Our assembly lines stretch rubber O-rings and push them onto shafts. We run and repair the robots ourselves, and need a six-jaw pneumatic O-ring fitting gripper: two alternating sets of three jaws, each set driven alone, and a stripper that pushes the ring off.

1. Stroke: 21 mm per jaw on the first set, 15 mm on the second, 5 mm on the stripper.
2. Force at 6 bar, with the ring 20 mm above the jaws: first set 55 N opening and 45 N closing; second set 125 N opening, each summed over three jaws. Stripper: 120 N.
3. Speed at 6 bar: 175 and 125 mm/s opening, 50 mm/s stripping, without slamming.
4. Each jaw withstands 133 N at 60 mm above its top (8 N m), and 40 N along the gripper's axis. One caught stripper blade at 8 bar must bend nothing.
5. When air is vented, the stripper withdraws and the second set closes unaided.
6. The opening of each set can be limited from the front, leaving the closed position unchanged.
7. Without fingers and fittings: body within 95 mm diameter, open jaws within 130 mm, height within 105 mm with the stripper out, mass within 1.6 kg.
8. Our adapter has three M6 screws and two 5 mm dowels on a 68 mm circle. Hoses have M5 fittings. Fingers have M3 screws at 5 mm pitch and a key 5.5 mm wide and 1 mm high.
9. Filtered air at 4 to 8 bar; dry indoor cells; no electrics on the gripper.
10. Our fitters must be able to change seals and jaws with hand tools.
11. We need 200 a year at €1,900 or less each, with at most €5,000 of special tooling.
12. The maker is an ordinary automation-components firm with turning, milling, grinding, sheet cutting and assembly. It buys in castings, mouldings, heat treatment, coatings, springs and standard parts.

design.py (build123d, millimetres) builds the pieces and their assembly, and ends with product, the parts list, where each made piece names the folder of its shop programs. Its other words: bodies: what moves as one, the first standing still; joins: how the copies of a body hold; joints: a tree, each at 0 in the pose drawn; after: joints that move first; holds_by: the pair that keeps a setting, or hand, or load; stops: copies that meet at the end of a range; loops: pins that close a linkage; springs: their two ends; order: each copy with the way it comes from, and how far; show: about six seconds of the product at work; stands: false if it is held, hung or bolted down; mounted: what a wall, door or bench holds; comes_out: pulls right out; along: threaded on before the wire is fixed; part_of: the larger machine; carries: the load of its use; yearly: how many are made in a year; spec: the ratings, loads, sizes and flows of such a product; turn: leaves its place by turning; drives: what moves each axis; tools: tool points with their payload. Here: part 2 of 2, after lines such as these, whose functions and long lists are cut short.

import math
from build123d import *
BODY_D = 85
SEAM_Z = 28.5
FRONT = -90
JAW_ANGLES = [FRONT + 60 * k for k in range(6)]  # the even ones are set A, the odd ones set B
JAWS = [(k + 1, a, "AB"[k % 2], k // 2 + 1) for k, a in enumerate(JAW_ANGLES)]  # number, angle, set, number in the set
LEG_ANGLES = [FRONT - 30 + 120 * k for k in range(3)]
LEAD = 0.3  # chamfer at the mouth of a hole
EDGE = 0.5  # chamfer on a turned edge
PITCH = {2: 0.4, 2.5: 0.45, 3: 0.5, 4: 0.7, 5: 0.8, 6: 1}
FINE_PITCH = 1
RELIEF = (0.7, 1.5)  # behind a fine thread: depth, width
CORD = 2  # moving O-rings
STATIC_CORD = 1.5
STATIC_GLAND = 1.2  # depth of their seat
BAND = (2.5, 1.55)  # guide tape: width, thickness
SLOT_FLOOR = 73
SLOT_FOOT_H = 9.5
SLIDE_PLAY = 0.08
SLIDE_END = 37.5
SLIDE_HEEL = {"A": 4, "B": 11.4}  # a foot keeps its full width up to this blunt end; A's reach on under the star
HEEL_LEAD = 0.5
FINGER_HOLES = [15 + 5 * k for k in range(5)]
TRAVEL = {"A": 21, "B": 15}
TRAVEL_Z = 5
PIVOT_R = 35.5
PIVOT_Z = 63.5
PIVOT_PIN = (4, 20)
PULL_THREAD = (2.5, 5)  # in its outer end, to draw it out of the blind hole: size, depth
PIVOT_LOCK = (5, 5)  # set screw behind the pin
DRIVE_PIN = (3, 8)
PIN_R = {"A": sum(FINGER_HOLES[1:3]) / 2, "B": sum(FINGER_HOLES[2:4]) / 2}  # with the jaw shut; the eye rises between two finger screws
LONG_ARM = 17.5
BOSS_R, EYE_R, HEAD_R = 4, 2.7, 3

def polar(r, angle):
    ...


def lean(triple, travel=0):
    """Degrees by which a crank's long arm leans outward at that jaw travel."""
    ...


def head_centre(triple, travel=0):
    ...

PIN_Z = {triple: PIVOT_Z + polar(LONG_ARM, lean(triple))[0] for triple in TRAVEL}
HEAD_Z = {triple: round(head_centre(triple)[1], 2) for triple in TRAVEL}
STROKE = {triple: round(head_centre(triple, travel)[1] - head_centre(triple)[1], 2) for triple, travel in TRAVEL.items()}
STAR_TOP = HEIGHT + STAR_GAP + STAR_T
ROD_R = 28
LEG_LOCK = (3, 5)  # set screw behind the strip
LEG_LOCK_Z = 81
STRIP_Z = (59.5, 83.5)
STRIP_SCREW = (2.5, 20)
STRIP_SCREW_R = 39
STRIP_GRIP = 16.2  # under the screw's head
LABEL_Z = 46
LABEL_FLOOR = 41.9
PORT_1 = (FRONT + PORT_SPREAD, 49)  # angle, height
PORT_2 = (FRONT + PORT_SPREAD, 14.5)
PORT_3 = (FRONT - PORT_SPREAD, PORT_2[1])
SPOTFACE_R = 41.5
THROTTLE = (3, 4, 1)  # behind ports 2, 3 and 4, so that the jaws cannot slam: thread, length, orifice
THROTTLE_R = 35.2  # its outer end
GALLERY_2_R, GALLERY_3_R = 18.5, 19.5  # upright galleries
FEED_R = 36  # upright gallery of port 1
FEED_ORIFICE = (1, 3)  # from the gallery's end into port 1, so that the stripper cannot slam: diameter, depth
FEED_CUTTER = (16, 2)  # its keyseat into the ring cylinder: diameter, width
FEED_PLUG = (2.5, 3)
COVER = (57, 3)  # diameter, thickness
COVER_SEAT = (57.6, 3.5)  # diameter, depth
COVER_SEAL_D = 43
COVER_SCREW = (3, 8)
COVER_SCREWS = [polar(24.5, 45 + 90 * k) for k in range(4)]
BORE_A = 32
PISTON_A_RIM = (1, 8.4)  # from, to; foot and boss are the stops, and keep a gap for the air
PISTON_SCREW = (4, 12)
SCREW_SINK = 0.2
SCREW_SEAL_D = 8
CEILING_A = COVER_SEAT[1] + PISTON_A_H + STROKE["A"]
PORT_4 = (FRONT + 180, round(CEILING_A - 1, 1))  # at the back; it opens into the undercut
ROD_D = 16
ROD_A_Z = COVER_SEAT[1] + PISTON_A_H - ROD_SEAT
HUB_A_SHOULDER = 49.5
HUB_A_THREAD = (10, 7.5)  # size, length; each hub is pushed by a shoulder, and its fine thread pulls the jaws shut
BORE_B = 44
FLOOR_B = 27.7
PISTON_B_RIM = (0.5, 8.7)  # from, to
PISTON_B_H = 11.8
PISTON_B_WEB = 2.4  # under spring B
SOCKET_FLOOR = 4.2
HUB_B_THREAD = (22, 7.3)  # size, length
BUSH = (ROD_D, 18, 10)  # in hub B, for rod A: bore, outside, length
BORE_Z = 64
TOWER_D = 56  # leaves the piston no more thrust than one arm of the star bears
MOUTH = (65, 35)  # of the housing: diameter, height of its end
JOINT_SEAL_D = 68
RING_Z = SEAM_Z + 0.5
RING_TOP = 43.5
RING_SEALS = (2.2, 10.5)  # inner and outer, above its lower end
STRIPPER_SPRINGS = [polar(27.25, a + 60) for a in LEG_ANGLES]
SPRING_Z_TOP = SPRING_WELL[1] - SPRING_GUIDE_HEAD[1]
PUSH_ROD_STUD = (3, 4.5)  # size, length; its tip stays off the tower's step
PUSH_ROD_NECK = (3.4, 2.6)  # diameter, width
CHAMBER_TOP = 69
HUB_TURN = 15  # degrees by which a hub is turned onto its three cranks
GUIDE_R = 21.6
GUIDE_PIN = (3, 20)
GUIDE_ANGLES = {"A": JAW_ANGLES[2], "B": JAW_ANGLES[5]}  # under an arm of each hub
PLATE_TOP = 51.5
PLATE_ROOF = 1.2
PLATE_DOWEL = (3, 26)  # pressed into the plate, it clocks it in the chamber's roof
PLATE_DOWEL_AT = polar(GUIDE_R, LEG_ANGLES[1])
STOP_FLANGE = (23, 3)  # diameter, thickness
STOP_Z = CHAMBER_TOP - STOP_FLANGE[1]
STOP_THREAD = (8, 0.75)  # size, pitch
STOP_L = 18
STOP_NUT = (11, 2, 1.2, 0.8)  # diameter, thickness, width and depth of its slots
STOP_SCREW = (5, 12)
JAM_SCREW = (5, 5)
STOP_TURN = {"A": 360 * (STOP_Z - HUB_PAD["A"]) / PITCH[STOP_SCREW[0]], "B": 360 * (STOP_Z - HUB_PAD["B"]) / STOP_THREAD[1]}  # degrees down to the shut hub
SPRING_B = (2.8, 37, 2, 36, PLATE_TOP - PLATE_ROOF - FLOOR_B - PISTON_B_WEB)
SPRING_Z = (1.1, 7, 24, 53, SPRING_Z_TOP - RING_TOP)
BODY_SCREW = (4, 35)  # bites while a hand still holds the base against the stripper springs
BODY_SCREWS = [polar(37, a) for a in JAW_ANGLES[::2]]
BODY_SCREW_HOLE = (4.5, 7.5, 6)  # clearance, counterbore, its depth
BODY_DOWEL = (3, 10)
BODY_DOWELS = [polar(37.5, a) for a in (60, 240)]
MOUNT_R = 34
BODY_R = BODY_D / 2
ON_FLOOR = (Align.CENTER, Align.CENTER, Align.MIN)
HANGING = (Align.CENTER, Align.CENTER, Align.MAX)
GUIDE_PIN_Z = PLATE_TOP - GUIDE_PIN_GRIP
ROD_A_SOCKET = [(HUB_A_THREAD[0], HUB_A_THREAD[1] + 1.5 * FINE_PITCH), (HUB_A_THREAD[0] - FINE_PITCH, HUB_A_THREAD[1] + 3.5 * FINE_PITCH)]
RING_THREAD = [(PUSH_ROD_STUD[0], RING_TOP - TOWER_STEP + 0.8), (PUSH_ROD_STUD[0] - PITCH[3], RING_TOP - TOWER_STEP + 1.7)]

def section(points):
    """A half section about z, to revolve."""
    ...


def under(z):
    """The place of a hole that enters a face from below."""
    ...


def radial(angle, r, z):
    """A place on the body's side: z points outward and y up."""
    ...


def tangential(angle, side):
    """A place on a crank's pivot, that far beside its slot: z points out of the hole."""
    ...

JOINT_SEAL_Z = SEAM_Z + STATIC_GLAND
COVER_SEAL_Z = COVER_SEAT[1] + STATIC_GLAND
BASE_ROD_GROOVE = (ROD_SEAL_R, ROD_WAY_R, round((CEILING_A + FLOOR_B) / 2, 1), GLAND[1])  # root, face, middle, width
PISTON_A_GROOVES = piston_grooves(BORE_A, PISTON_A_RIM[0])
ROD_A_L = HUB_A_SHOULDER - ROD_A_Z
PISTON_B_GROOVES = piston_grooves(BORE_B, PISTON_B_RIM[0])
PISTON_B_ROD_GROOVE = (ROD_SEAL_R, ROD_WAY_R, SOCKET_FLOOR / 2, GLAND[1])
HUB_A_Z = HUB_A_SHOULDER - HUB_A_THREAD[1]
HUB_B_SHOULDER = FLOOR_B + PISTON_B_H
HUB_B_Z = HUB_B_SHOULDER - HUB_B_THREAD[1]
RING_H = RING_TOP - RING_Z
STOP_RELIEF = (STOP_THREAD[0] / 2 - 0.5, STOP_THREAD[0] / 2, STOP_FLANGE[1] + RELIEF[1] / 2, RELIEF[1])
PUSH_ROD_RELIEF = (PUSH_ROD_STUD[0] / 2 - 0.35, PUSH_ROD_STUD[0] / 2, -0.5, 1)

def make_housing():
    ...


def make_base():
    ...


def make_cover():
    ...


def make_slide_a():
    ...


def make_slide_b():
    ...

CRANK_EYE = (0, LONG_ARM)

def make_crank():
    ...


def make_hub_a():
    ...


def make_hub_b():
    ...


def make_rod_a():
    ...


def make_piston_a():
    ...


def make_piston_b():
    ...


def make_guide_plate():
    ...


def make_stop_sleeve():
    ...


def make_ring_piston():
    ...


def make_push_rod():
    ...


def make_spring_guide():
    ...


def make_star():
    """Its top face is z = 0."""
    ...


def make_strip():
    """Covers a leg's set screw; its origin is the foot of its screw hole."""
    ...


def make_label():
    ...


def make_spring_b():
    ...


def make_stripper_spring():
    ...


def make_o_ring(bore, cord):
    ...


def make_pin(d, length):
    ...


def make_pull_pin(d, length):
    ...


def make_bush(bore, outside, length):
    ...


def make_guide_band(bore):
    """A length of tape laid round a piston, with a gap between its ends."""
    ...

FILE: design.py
def make_stop_nut():
    d, thickness, *slot = STOP_NUT
    with BuildPart() as nut:
        Cylinder(d / 2, thickness, align=ON_FLOOR)
        chamfer(nut.edges().group_by(Axis.Z)[-1], LEAD)
        Hole(STOP_THREAD[0] / 2)
        with Locations((0, 0, thickness)):
            Box(d, *slot, align=HANGING, mode=Mode.SUBTRACT)
    return nut.part


def socket_screw(head, d, length, key, depth):
    """head: its half section from the top down to the shank."""
    top, tip = head[0][1], 0.12 * d
    with BuildPart() as screw:
        revolve(section([(0, top), *head, (d / 2, tip - length), (d / 2 - tip, -length), (0, -length)]), Axis.Z)
        with BuildSketch(Plane.XY.offset(top)):
            RegularPolygon(key / 2, 6, major_radius=False)
        extrude(amount=-depth, mode=Mode.SUBTRACT)
    return screw.part


def make_cap_screw(d, length):
    r, key = {2.5: (2.25, 2), 4: (3.5, 3)}[d]
    return socket_screw([(r - d / 10, d), (r, 0.9 * d), (r, 0), (d / 2, 0)], d, length, key, 0.55 * d)


def make_countersunk_screw(d, length):
    return socket_screw([(1.12 * d, 0), (d / 2, -0.62 * d)], d, length, {3: 2, 4: 2.5}[d], 0.44 * d)


def make_set_screw(d, length):
    return socket_screw([(d / 2, 0)], d, length, d / 2, 0.39 * length)


def make_throttle(d, length, orifice):
    with BuildPart() as throttle:
        add(make_set_screw(d, length))
        Hole(orifice / 2)
    return throttle.part


# O-rings: bore, cord, height
SEALS = {
    "Piston seal A": (BORE_A - 2 * CORD, CORD, COVER_SEAT[1] + PISTON_A_GROOVES[0][2]),
    "Piston seal B": (BORE_B - 2 * CORD, CORD, FLOOR_B + PISTON_B_GROOVES[0][2]),
    "Base rod seal": (ROD_D, CORD, BASE_ROD_GROOVE[2]),
    "Piston rod seal": (ROD_D, CORD, FLOOR_B + PISTON_B_ROD_GROOVE[2]),
    "Ring inner seal": (TOWER_D, CORD, RING_Z + RING_SEALS[0]),
    "Ring outer seal": (BORE_Z - 2 * CORD, CORD, RING_Z + RING_SEALS[1]),
    "Joint seal": (JOINT_SEAL_D - 2 * STATIC_CORD, STATIC_CORD, (SEAM_Z + JOINT_SEAL_Z) / 2),
    "Cover seal": (COVER_SEAL_D - 2 * STATIC_CORD, STATIC_CORD, (COVER_SEAT[1] + COVER_SEAL_Z) / 2),
    "Screw seal": (SCREW_SEAL_D - 2 * STATIC_CORD, STATIC_CORD, ROD_A_Z - STATIC_GLAND / 2),
}


def seal(name):
    bore, cord, z = SEALS[name]
    return Pos(0, 0, z) * make_o_ring(bore, cord)


def crank_place(angle, triple):
    return Rot(0, 0, angle) * Pos(PIVOT_R, 0, PIVOT_Z) * Rot(90, 0, 0) * Rot(0, 0, -lean(triple))


THROTTLED = (PORT_2, PORT_3, PORT_4)

if __name__ == "__main__":
    slide_a, slide_b, crank, strip, push_rod, stripper_spring = make_slide_a(), make_slide_b(), make_crank(), make_strip(), make_push_rod(), make_stripper_spring()
    assembly = Compound(children=[
        make_housing(),  # Housing-1
        make_base(),  # Base-1
        Pos(0, 0, COVER_SEAT[1] - COVER[1]) * make_cover(),  # Bottom cover-1
        make_guide_plate(),  # Guide plate-1
        *[Rot(0, 0, a) * Pos(0, 0, SLOT_FLOOR + SLIDE_PLAY / 2) * slide_a for a in JAW_ANGLES[::2]],  # Slide A
        *[Rot(0, 0, a) * Pos(0, 0, SLOT_FLOOR + SLIDE_PLAY / 2) * slide_b for a in JAW_ANGLES[1::2]],  # Slide B
        *[crank_place(a, triple) * crank for _, a, triple, _ in JAWS],  # Crank
        *[crank_place(a, triple) * Pos(*CRANK_EYE, -DRIVE_PIN[1] / 2) * make_pin(*DRIVE_PIN) for _, a, triple, _ in JAWS],  # Drive pin
        *[tangential(a, -PIVOT_PIN[1] / 2) * make_pull_pin(*PIVOT_PIN) for a in JAW_ANGLES],  # Pivot pin
        *[tangential(a, PIVOT_PIN[1] / 2 + PIVOT_LOCK[1]) * make_set_screw(*PIVOT_LOCK) for a in JAW_ANGLES],  # Pivot set screw
        Pos(0, 0, COVER_SEAT[1]) * make_piston_a(),  # Piston A-1
        Pos(0, 0, COVER_SEAT[1] + PISTON_A_GROOVES[1][2]) * make_guide_band(BORE_A),  # Guide band A-1
        under(COVER_SEAT[1] + SCREW_SINK) * make_countersunk_screw(*PISTON_SCREW),  # Piston screw-1
        Pos(0, 0, ROD_A_Z) * make_rod_a(),  # Rod A-1
        Rot(0, 0, GUIDE_ANGLES["A"]) * make_hub_a(),  # Hub A-1
        Pos(0, 0, FLOOR_B) * make_piston_b(),  # Piston B-1
        Pos(0, 0, FLOOR_B + PISTON_B_GROOVES[1][2]) * make_guide_band(BORE_B),  # Guide band B-1
        Rot(0, 0, GUIDE_ANGLES["B"]) * make_hub_b(),  # Hub B-1
        Pos(0, 0, HUB_B_Z) * make_bush(*BUSH),  # Rod bush-1
        Pos(0, 0, FLOOR_B + PISTON_B_WEB) * make_spring_b(),  # Spring B-1
        *[Pos(*polar(GUIDE_R, a), GUIDE_PIN_Z) * make_pin(*GUIDE_PIN) for a in GUIDE_ANGLES.values()],  # Guide pin
        Pos(*PLATE_DOWEL_AT, GUIDE_PIN_Z) * make_pin(*PLATE_DOWEL),  # Plate dowel-1
        Pos(0, 0, STOP_Z) * make_stop_sleeve(),  # Stop sleeve-1
        Pos(0, 0, SLOT_FLOOR) * make_stop_nut(),  # Stop nut-1
        Pos(0, 0, STOP_Z + STOP_SCREW[1]) * make_set_screw(*STOP_SCREW),  # Stop screw-1
        Pos(0, 0, STOP_Z + STOP_SCREW[1] + JAM_SCREW[1]) * make_set_screw(*JAM_SCREW),  # Jam screw-1
        Pos(0, 0, RING_Z) * make_ring_piston(),  # Ring piston-1
        *[Pos(*polar(ROD_R, a), RING_TOP) * push_rod for a in LEG_ANGLES],  # Push rod
        *[Pos(*at, RING_TOP) * stripper_spring for at in STRIPPER_SPRINGS],  # Stripper spring
        *[Pos(*at, SPRING_Z_TOP) * make_spring_guide() for at in STRIPPER_SPRINGS],  # Spring guide
        Pos(0, 0, STAR_TOP) * make_star(),  # Star-1
        *[radial(a, ROD_R + PUSH_ROD_NECK[0] / 2 + LEG_LOCK[1], LEG_LOCK_Z) * make_set_screw(*LEG_LOCK) for a in LEG_ANGLES],  # Leg set screw
        *[Rot(0, 0, a) * Pos(STRIP_SCREW_R, 0, STRIP_Z[0]) * strip for a in LEG_ANGLES],  # Side strip
        *[Pos(*polar(STRIP_SCREW_R, a), STRIP_Z[0] + STRIP_GRIP) * make_cap_screw(*STRIP_SCREW) for a in LEG_ANGLES],  # Strip screw
        radial(FRONT, LABEL_FLOOR, LABEL_Z) * make_label(),  # Label-1
        *[Pos(*at) * under(BODY_SCREW_HOLE[2]) * make_cap_screw(*BODY_SCREW) for at in BODY_SCREWS],  # Body screw
        *[Pos(*at) * under(COVER_SEAT[1] - COVER[1]) * make_countersunk_screw(*COVER_SCREW) for at in COVER_SCREWS],  # Cover screw
        *[Pos(*at, SEAM_Z - BODY_DOWEL[1] / 2) * make_pin(*BODY_DOWEL) for at in BODY_DOWELS],  # Body dowel
        Pos(*polar(FEED_R, PORT_1[0])) * under(SEAM_Z + 0.2) * make_set_screw(*FEED_PLUG),  # Gallery plug-1
        *[radial(angle, THROTTLE_R, z) * make_throttle(*THROTTLE) for angle, z in THROTTLED],  # Throttle
        seal("Piston seal A"),  # Piston seal A-1
        seal("Piston seal B"),  # Piston seal B-1
        seal("Base rod seal"),  # Base rod seal-1
        seal("Piston rod seal"),  # Piston rod seal-1
        seal("Ring inner seal"),  # Ring inner seal-1
        seal("Ring outer seal"),  # Ring outer seal-1
        seal("Joint seal"),  # Joint seal-1
        seal("Cover seal"),  # Cover seal-1
        seal("Screw seal"),  # Screw seal-1
    ])


UP, DOWN = [0, 0, 1], [0, 0, -1]
HARD_COAT = "#6f705c hard anodised"
RATED_BAR, PEAK_BAR = 6, 8
SEAL_DRAG = 0.18  # N on each mm of greased O-ring
FRICTION = 0.15  # of the greased slides, pins and heads
RATED_FINGER, LONGEST_FINGER = 20, 60  # from the top face to the ring
CYLINDERS = {  # outer and inner diameter under pressure, sum of the sliding seals' diameters, springs
    "A": (BORE_A, 0, BORE_A + 2 * ROD_D, []),
    "A shutting": (BORE_A, ROD_D, BORE_A + 2 * ROD_D, []),
    "B": (BORE_B, ROD_D, BORE_B + ROD_D, [SPRING_B]),
    "Z": (BORE_Z, TOWER_D, BORE_Z + TOWER_D, [SPRING_Z] * len(STRIPPER_SPRINGS)),
}


def air_force(cylinder, bar):
    outer, inner, *_ = CYLINDERS[cylinder]
    return round(bar / 10 * math.pi / 4 * (outer**2 - inner**2))


def thrust(cylinder, bar, lift):
    """Newtons that a piston has left after its springs and seals, that far along its stroke."""
    *_, sliding, springs = CYLINDERS[cylinder]
    back = sum(81500 * wire**4 / (8 * (outer - wire) ** 3 * active) * (free - fitted + lift) for wire, outer, active, free, fitted in springs)
    return int(air_force(cylinder, bar) - back - SEAL_DRAG * math.pi * sliding)


def jaw_force(triple, bar):
    """The least newtons with which three fingers together open, anywhere on their stroke, after all friction."""
    forces = []
    for travel in range(TRAVEL[triple] + 1):
        upright, sideways = polar(LONG_ARM, lean(triple, travel))
        r, z = head_centre(triple, travel)
        head_lever = PIVOT_R - r - FRICTION * (abs(z - HEAD_R - PIVOT_Z) + PIVOT_PIN[0] / 2)
        pin_lever = upright + FRICTION * (abs(sideways) + DRIVE_PIN[0] / 2 + PIVOT_PIN[0] / 2)
        guide = min(BODY_R - EDGE - travel, SLIDE_END) - SLIDE_HEEL[triple] - HEEL_LEAD
        cocking = (STAR_TOP + RATED_FINGER - PIVOT_Z - upright) / guide
        forces.append(thrust(triple, bar, z - HEAD_Z[triple]) * head_lever / pin_lever / (1 + 2 * FRICTION * cocking))
    return int(min(forces))


def at(r, angle, z):
    return [*polar(r, angle), z]


def copies(name, count):
    return [f"{name}-{k + 1}" for k in range(count)]


def thread(male, d, pitch, low, high):
    return {"male": male, "d": d, "pitch": pitch, "from": [0, 0, low], "to": [0, 0, high]}


def screw(standard, size):
    return {"bought": f"{standard} M{size[0]}x{size[1]}", "finish": "blackened steel"}


def dowel(size, standard="ISO 8734"):
    return {"bought": f"hardened dowel pin {size[0]} m6 x {size[1]}, steel, {standard}", "material": "hardened steel, 60 HRC", "finish": "ground steel"}


def guide_band(bore):
    return {"bought": f"PTFE guide tape {BAND[0]} x {BAND[1]}, cut for a {bore} bore", "material": "PTFE", "finish": "#7a5a3a plastic", "flexible": True}


def put(names, way, travel):
    return {"put": [names] if isinstance(names, str) else names, "from": way, "travel": travel}


def fit_ring(name):
    # A guide band is laid into its groove; a greased O-ring is stretched or folded in, and drawn unsqueezed
    return {"put": [f"{name}-1"], "in_place": "opened"}


def fit_hub(group):
    # Each hub goes in by itself, in plain view, with its jaws shut. It rests on its stop, which is run down for this,
    # and is turned until the forks' cheeks meet the cranks; the forks' chamfers take heads that are 0.8 out.
    return {**put(group, DOWN, 50), "turn": {"at": [0, 0, HUB_A_SHOULDER], "axis": UP, "angle": -HUB_TURN}}


product = {
    "name": "Six-jaw pneumatic O-ring gripper",
    "yearly": 200,
    "part_of": "assembly robot",
    "pieces": {
        "Housing": {"folder": "housing", "material": "aluminium 7075-T6", "finish": HARD_COAT, "threads": [thread(False, *STOP_THREAD, CHAMBER_TOP, SLOT_FLOOR)]},
        "Base": {"folder": "base", "material": "aluminium 7075-T6", "finish": HARD_COAT},
        "Bottom cover": {"folder": "bottom_cover", "material": "aluminium 6061-T6", "finish": HARD_COAT},
        "Guide plate": {"folder": "guide_plate", "material": "aluminium 7075-T6", "finish": HARD_COAT},
        "Slide A": {"folder": "slide_a", "material": "case-hardening steel 16MnCr5", "finish": "ground steel"},
        "Slide B": {"folder": "slide_b", "material": "case-hardening steel 16MnCr5", "finish": "ground steel"},
        "Crank": {"folder": "crank", "material": "case-hardening steel 16MnCr5", "finish": "steel"},
        "Hub A": {"folder": "hub_a", "material": "case-hardening steel 16MnCr5", "finish": "steel",
                  "threads": [thread(True, HUB_A_THREAD[0], FINE_PITCH, HUB_A_Z, HUB_A_SHOULDER - RELIEF[1])]},
        "Hub B": {"folder": "hub_b", "material": "case-hardening steel 16MnCr5", "finish": "steel",
                  "threads": [thread(True, HUB_B_THREAD[0], FINE_PITCH, HUB_B_Z, HUB_B_SHOULDER - RELIEF[1])]},
        "Rod A": {"folder": "rod_a", "material": "stainless steel 303", "finish": "stainless steel",
                  "threads": [thread(False, HUB_A_THREAD[0], FINE_PITCH, ROD_A_L - ROD_A_SOCKET[0][1], ROD_A_L)]},
        "Piston A": {"folder": "piston_a", "material": "aluminium 6061-T6", "finish": "aluminium"},
        "Piston B": {"folder": "piston_b", "material": "aluminium 6061-T6", "finish": "aluminium",
                     "threads": [thread(False, HUB_B_THREAD[0], FINE_PITCH, SOCKET_FLOOR + RELIEF[1], PISTON_B_H)]},
        "Stop sleeve": {"folder": "stop_sleeve", "material": "alloy steel 42CrMo4", "finish": "blackened steel",
                        "threads": [thread(True, *STOP_THREAD, STOP_FLANGE[1] + STOP_RELIEF[3], STOP_L)]},
        "Ring piston": {"folder": "ring_piston", "material": "aluminium 6061-T6", "finish": "aluminium",
                        "threads": [{"male": False, "d": PUSH_ROD_STUD[0], "pitch": PITCH[3], "from": at(ROD_R, a, RING_H), "to": at(ROD_R, a, RING_H - RING_THREAD[0][1])}
                                    for a in LEG_ANGLES]},
        "Push rod": {"folder": "push_rod", "material": "alloy steel 42CrMo4", "finish": "blackened steel",
                     "threads": [thread(True, PUSH_ROD_STUD[0], PITCH[3], -PUSH_ROD_STUD[1], -PUSH_ROD_RELIEF[3])]},
        "Spring guide": {"folder": "spring_guide", "material": "brass C360", "finish": "brass"},
        "Star": {"folder": "star", "material": "alloy steel 42CrMo4", "finish": "nickel"},
        "Side strip": {"folder": "side_strip", "material": "aluminium 6061-T6", "finish": "aluminium"},
        "Label": {"folder": "label", "material": "PET", "finish": "#b874e3 plastic"},
        "Spring B": {"folder": "spring_b", "material": "spring steel", "finish": "spring steel"},
        "Stripper spring": {"folder": "stripper_spring", "material": "spring steel", "finish": "spring steel"},
        "Drive pin": dowel(DRIVE_PIN),
        "Pivot pin": dowel(PIVOT_PIN, f"with an M{PULL_THREAD[0]} puller thread, like ISO 8735"),
        "Guide pin": dowel(GUIDE_PIN),
        "Body dowel": dowel(BODY_DOWEL),
        "Plate dowel": dowel(PLATE_DOWEL),
        "Rod bush": {"bought": f"wrapped composite bush {BUSH[0]} x {BUSH[1]} x {BUSH[2]}", "material": "mild steel strip with sintered bronze and PTFE lining",
                     "finish": "tin-plated steel", "grams": 4},
        "Guide band A": guide_band(BORE_A),
        "Guide band B": guide_band(BORE_B),
        "Stop nut": {"bought": f"slotted round panel nut M{STOP_THREAD[0]}x{STOP_THREAD[1]}, {STOP_NUT[0]} wide, {STOP_NUT[1]} thick, brass", "material": "brass",
                     "finish": "nickel", "grams": 0.82, "threads": [thread(False, *STOP_THREAD, 0, STOP_NUT[1])]},
        "Throttle": {"bought": f"restrictor set screw M{THROTTLE[0]} x {THROTTLE[1]}, {THROTTLE[2]} orifice, brass", "material": "brass", "finish": "brass",
                     "threads": [thread(True, THROTTLE[0], PITCH[THROTTLE[0]], 0, -THROTTLE[1])]},
        "Stop screw": screw("ISO4026", STOP_SCREW),
        "Jam screw": screw("ISO4026", JAM_SCREW),
        "Pivot set screw": screw("ISO4026", PIVOT_LOCK),
        "Leg set screw": screw("ISO4026", LEG_LOCK),
        "Gallery plug": screw("ISO4026", FEED_PLUG),
        "Piston screw": screw("ISO10642", PISTON_SCREW),
        "Cover screw": screw("ISO10642", COVER_SCREW),
        "Body screw": screw("ISO4762", BODY_SCREW),
        "Strip screw": screw("ISO4762", STRIP_SCREW),
        **{name: {"bought": f"ORING {bore:g}x{cord:g}", "material": "rubber NBR", "finish": "black rubber"} for name, (bore, cord, _) in SEALS.items()},
    },
    "bodies": {
        "body": ["Housing-1", "Base-1"],
        "piston A": ["Piston A-1", "Piston screw-1", "Screw seal-1", "Piston seal A-1", "Guide band A-1", "Rod A-1", "Hub A-1"],
        "piston B": ["Piston B-1", "Piston seal B-1", "Piston rod seal-1", "Guide band B-1", "Hub B-1", "Rod bush-1"],
        "stripper": ["Star-1", "Ring piston-1", "Ring inner seal-1", "Ring outer seal-1", *copies("Push rod", 3), *copies("Leg set screw", 3)],
        **{f"jaw {triple}{n}": [f"Slide {triple}-{n}"] for k, a, triple, n in JAWS},
        **{f"crank {triple}{n}": [f"Crank-{k}", f"Drive pin-{k}"] for k, a, triple, n in JAWS},
        "stop B": ["Stop sleeve-1", "Jam screw-1"],
        "stop A": ["Stop screw-1"],
        "lock nut": ["Stop nut-1"],
    },
    "joins": [
        *[[f"Drive pin-{k}", f"Crank-{k}", "press"] for k, *_ in JAWS],
        *[[pin, "Guide plate-1", "press"] for pin in (*copies("Guide pin", 2), "Plate dowel-1")],
        *[[pin, "Base-1", "press"] for pin in copies("Body dowel", 2)],
        ["Rod bush-1", "Hub B-1", "press"],
        ["Label-1", "Housing-1", "glue"],  # self-adhesive
    ],
    "joints": [
        *[{"name": f"jaw {triple}{n}", "type": "slide", "on": "body", "moves": f"jaw {triple}{n}", "at": at(PIN_R[triple], a, SLOT_FLOOR + SLOT_FOOT_H / 2), "axis": at(1, a, 0),
           "range": [0, TRAVEL[triple]]} for k, a, triple, n in JAWS],
        {"name": "stripper", "type": "slide", "on": "body", "moves": "stripper", "at": [0, 0, RING_Z], "axis": UP, "range": [0, TRAVEL_Z]},
        {"name": "piston A", "type": "slide", "on": "body", "moves": "piston A", "at": [0, 0, CEILING_A], "axis": UP, "range": [0, STROKE["A"]]},
        {"name": "piston B", "type": "slide", "on": "body", "moves": "piston B", "at": [0, 0, FLOOR_B], "axis": UP, "range": [0, STROKE["B"]]},
        *[{"name": f"crank {triple}{n}", "type": "hinge", "on": "body", "moves": f"crank {triple}{n}", "at": at(PIVOT_R, a, PIVOT_Z), "axis": at(1, a + 90, 0),
           "range": [0, lean(triple, TRAVEL[triple]) - lean(triple)]} for k, a, triple, n in JAWS],
        {"name": "stop B", "type": "screw", "on": "body", "moves": "stop B", "at": [0, 0, CHAMBER_TOP], "axis": DOWN, "pitch": STOP_THREAD[1],
         "range": [0, STOP_TURN["B"]], "after": {"lock nut": STOP_TURN["B"]}, "holds_by": ["Stop nut-1", "Housing-1"]},
        {"name": "lock nut", "type": "screw", "on": "stop B", "moves": "lock nut", "at": [0, 0, SLOT_FLOOR], "axis": UP, "pitch": STOP_THREAD[1],
         "range": [0, 360 * (STOP_Z + STOP_L - SLOT_FLOOR) / STOP_THREAD[1]], "comes_out": True, "holds_by": ["Stop nut-1", "Housing-1"]},
        {"name": "stop A", "type": "screw", "on": "stop B", "moves": "stop A", "at": [0, 0, CHAMBER_TOP], "axis": DOWN, "pitch": PITCH[STOP_SCREW[0]],
         "range": [0, STOP_TURN["A"]], "holds_by": ["Jam screw-1", "Stop screw-1"]},
    ],
    "loops": [
        *[{"between": [f"jaw {triple}{n}", f"crank {triple}{n}"], "type": "slot", "at": at(PIN_R[triple], a, PIN_Z[triple]), "axis": at(1, a + 90, 0), "along": UP}
          for k, a, triple, n in JAWS],
        *[{"between": [f"piston {triple}", f"crank {triple}{n}"], "type": "slot", "at": at(head_centre(triple)[0], a, HEAD_Z[triple]), "axis": at(1, a + 90, 0), "along": at(1, a, 0)}
          for k, a, triple, n in JAWS],
    ],
    "stops": [
        {"joint": "piston A", "at": 0, "between": ["Piston A-1", "Bottom cover-1"]},
        {"joint": "piston A", "at": STROKE["A"], "between": ["Piston A-1", "Base-1"]},
        {"joint": "piston B", "at": 0, "between": ["Piston B-1", "Base-1"]},
        {"joint": "piston B", "at": STROKE["B"], "between": ["Piston B-1", "Guide plate-1"]},
        {"joint": "stripper", "at": 0, "between": ["Ring piston-1", "Base-1"]},
        {"joint": "stripper", "at": TRAVEL_Z, "between": ["Ring piston-1", "Guide plate-1"]},
        {"joint": "stop A", "at": STOP_TURN["A"], "between": ["Stop screw-1", "Hub A-1"]},
        {"joint": "stop B", "at": STOP_TURN["B"], "between": ["Stop sleeve-1", "Hub B-1"]},
    ],
    "springs": [
        {"copy": "Spring B-1", "from": ["piston B", [0, 0, FLOOR_B + PISTON_B_WEB]], "to": ["body", [0, 0, PLATE_TOP - PLATE_ROOF]]},
        *[{"copy": f"Stripper spring-{k + 1}", "from": ["stripper", [*place, RING_TOP]], "to": ["body", [*place, SPRING_Z_TOP]]} for k, place in enumerate(STRIPPER_SPRINGS)],
    ],
    # Supply: filtered air, 4 to 8 bar, from an outside 5/2 valve for jaws A and two 3/2 valves; there are no electrics. Venting lets the springs shut jaws B and lower the star.
    # Port 1 feeds the ring piston through the housing's orifice, gallery and keyseat; ports 2 and 3 feed pistons A and B from below, and port 4 piston A from above.
    # Speeds are the working ones; with wide-open valves, the throttles hold the jaws to about 0.6 m/s at 6 bar, and the orifice the stripper to 0.4.
    "drives": [
        {"joint": "jaw A1", "by": ["Base-1", "Piston A-1"], "rated": jaw_force("A", RATED_BAR), "peak": jaw_force("A", PEAK_BAR), "speed": 175},
        {"joint": "jaw B1", "by": ["Base-1", "Piston B-1"], "rated": jaw_force("B", RATED_BAR), "peak": jaw_force("B", PEAK_BAR), "speed": 125},
        {"joint": "stripper", "by": ["Housing-1", "Ring piston-1"], "rated": thrust("Z", RATED_BAR, TRAVEL_Z), "peak": thrust("Z", PEAK_BAR, TRAVEL_Z), "speed": 50},
    ],
    "tools": [{"on": f"Slide {triple}-1", "at": at(FINGER_HOLES[2], a, STAR_TOP), "payload_kg": 0.5} for k, a, triple, n in JAWS[:2]],  # an estimate for fingers and work
    "carries": [{"on": ["Slide A-1"], "newtons": 40}],

    "order": [
        {"put": ["Housing-1"]},  # upside down until the cover is on
        put("Gallery plug-1", DOWN, 10),
        put("Stop sleeve-1", DOWN, 60),
        *[put(name, UP, 25) for name in ("Stop nut-1", "Stop screw-1", "Jam screw-1")],
        *[put(f"Slide {triple}-{n}", at(1, a, 0), 45) for k, a, triple, n in JAWS],
        *[step for k, a, triple, n in JAWS for step in (
            {"group": f"crank {triple}{n}", "steps": [{"put": [f"Crank-{k}"]}, put(f"Drive pin-{k}", at(1, a + 90, 0), 10)]},
            {**put(f"@crank {triple}{n}", DOWN, 55), "turn": {"at": at(PIN_R[triple], a, PIN_Z[triple]), "axis": at(1, a + 90, 0), "angle": 37}},
            put(f"Pivot pin-{k}", at(1, a + 90, 0), 45),
            put(f"Pivot set screw-{k}", at(1, a + 90, 0), 25))],
        {"group": "hub A", "steps": [{"put": ["Rod A-1"]}, put("Hub A-1", UP, 15)]},
        fit_hub("@hub A"),
        {"group": "hub B", "steps": [{"put": ["Hub B-1"]}, put("Rod bush-1", DOWN, 15)]},
        {**fit_hub("@hub B"), "travel": 60},
        {"group": "plate", "steps": [{"put": ["Guide plate-1"]}, put([*copies("Guide pin", 2), "Plate dowel-1"], UP, 10)]},
        put("@plate", DOWN, 65),
        put("Spring B-1", DOWN, 45),
        {"group": "piston B", "steps": [{"put": ["Piston B-1"]}, fit_ring("Piston seal B"), fit_ring("Piston rod seal"), fit_ring("Guide band B")]},
        put("@piston B", DOWN, 35),  # screwing it on turns hub B against its cheeks, and spring B then holds the plate in
        put(copies("Spring guide", 3), DOWN, 65),
        put(copies("Stripper spring", 3), DOWN, 65),
        {"group": "ring", "steps": [{"put": ["Ring piston-1"]}, fit_ring("Ring inner seal"), fit_ring("Ring outer seal"), put(copies("Push rod", 3), UP, 10)]},
        put("@ring", DOWN, 80),  # the rods have entered their guides when it comes to rest on the springs
        put("Joint seal-1", DOWN, 25),
        {"group": "base", "steps": [{"put": ["Base-1"]}, fit_ring("Base rod seal"), put(copies("Body dowel", 2), UP, 25),
                                    *[put(f"Throttle-{k}", at(1, angle, 0), 15) for k, (angle, _) in enumerate(THROTTLED, 1)]]},
        put("@base", DOWN, 50),  # it enters its three seals by hand; the screws then draw it down on the springs and onto the dowels
        put(copies("Body screw", 3), DOWN, 45),
        {"group": "piston A", "steps": [{"put": ["Piston A-1"]}, fit_ring("Piston seal A"), fit_ring("Guide band A"), put("Screw seal-1", UP, 5)]},
        put("@piston A", DOWN, 20),
        put("Piston screw-1", DOWN, 20),
        put("Cover seal-1", DOWN, 10),
        put("Bottom cover-1", DOWN, 10),
        put(copies("Cover screw", 4), DOWN, 15),
        put("Star-1", UP, 15),
        *[step for k, a in enumerate(LEG_ANGLES, 1) for step in (put(f"Leg set screw-{k}", at(1, a, 0), 15), put(f"Side strip-{k}", at(1, a, 0), 10))],
        put(copies("Strip screw", 3), UP, 35),
        put("Label-1", at(1, FRONT, 0), 5),
    ],
    "show": [
        {"move": {"jaw A1": TRAVEL["A"], "jaw B1": TRAVEL["B"]}, "seconds": 1.6},
        {"move": {"jaw A1": 0}, "seconds": 1.3},
        {"move": {"stripper": TRAVEL_Z}, "seconds": 1},
        {"move": {"jaw B1": 0}, "seconds": 1.1},
        {"move": {"stripper": 0}, "seconds": 1},
    ],
    "stands": False,
    "mounted": ["Base-1"],
    "spec": {
        "grams": 1350,
        "size": [BODY_D, BODY_D, STAR_TOP],
        "mates": [["Housing-1", "M5"], ["Base-1", "M5"], ["Base-1", f"PCD {2 * MOUNT_R}"], ["Slide A-1", "M3"], ["Slide B-1", "M3"]],
        "work": [
            {"drive": "piston A", "by": "fluid", "out": "jaw A1", "travel": TRAVEL["A"], "newtons": 55, "rated": air_force("A", RATED_BAR)},
            {"drive": "piston A", "by": "fluid", "out": "jaw A1", "travel": TRAVEL["A"], "newtons": 45, "rated": air_force("A shutting", RATED_BAR)},
            {"drive": "piston B", "by": "fluid", "out": "jaw B1", "travel": TRAVEL["B"], "newtons": 125, "rated": air_force("B", RATED_BAR)},
            {"drive": "stripper", "by": "fluid", "out": "stripper", "travel": TRAVEL_Z, "newtons": 120, "rated": air_force("Z", RATED_BAR)},
        ],
        "loads": [
            {"in": "Base-1", "bar": PEAK_BAR},
            {"in": "Housing-1", "bar": PEAK_BAR},
            *[{"on": f"Slide {triple}-1", "newtons": 8000 / LONGEST_FINGER, "way": at(-1, a, 0), "at": at(FINGER_HOLES[2], a, STAR_TOP + LONGEST_FINGER)}
              for k, a, triple, n in JAWS[:2]],  # 8 N m on a jaw
            {"on": "Star-1", "newtons": thrust("Z", PEAK_BAR, 0), "way": DOWN, "at": at(ROD_R, 60, STAR_TOP)},  # one caught blade stalls the piston, on an arm without a leg
        ],
        "flows": [
            {"of": "air", "bar": PEAK_BAR, "in": at(SPOTFACE_R - 1, *PORT_1), "out": at(MOUTH[0] / 2 + 0.5, PORT_1[0], MOUTH[1] - FEED_CUTTER[1] / 2), "bore": FEED_ORIFICE[0]},
            *[{"of": "air", "bar": PEAK_BAR, "in": at(SPOTFACE_R - 1, *port), "out": out, "bore": THROTTLE[2]} for port, out in (
                (PORT_2, at(BORE_A / 2 - 3, 90, COVER_SEAT[1] + PISTON_A_RIM[0] / 2)),
                (PORT_3, at(GALLERY_3_R, PORT_3[0], FLOOR_B + PISTON_B_RIM[0] / 2)),
                (PORT_4, at(BORE_A / 2 - 3, FRONT, CEILING_A - 1)))],
        ],
    },
}
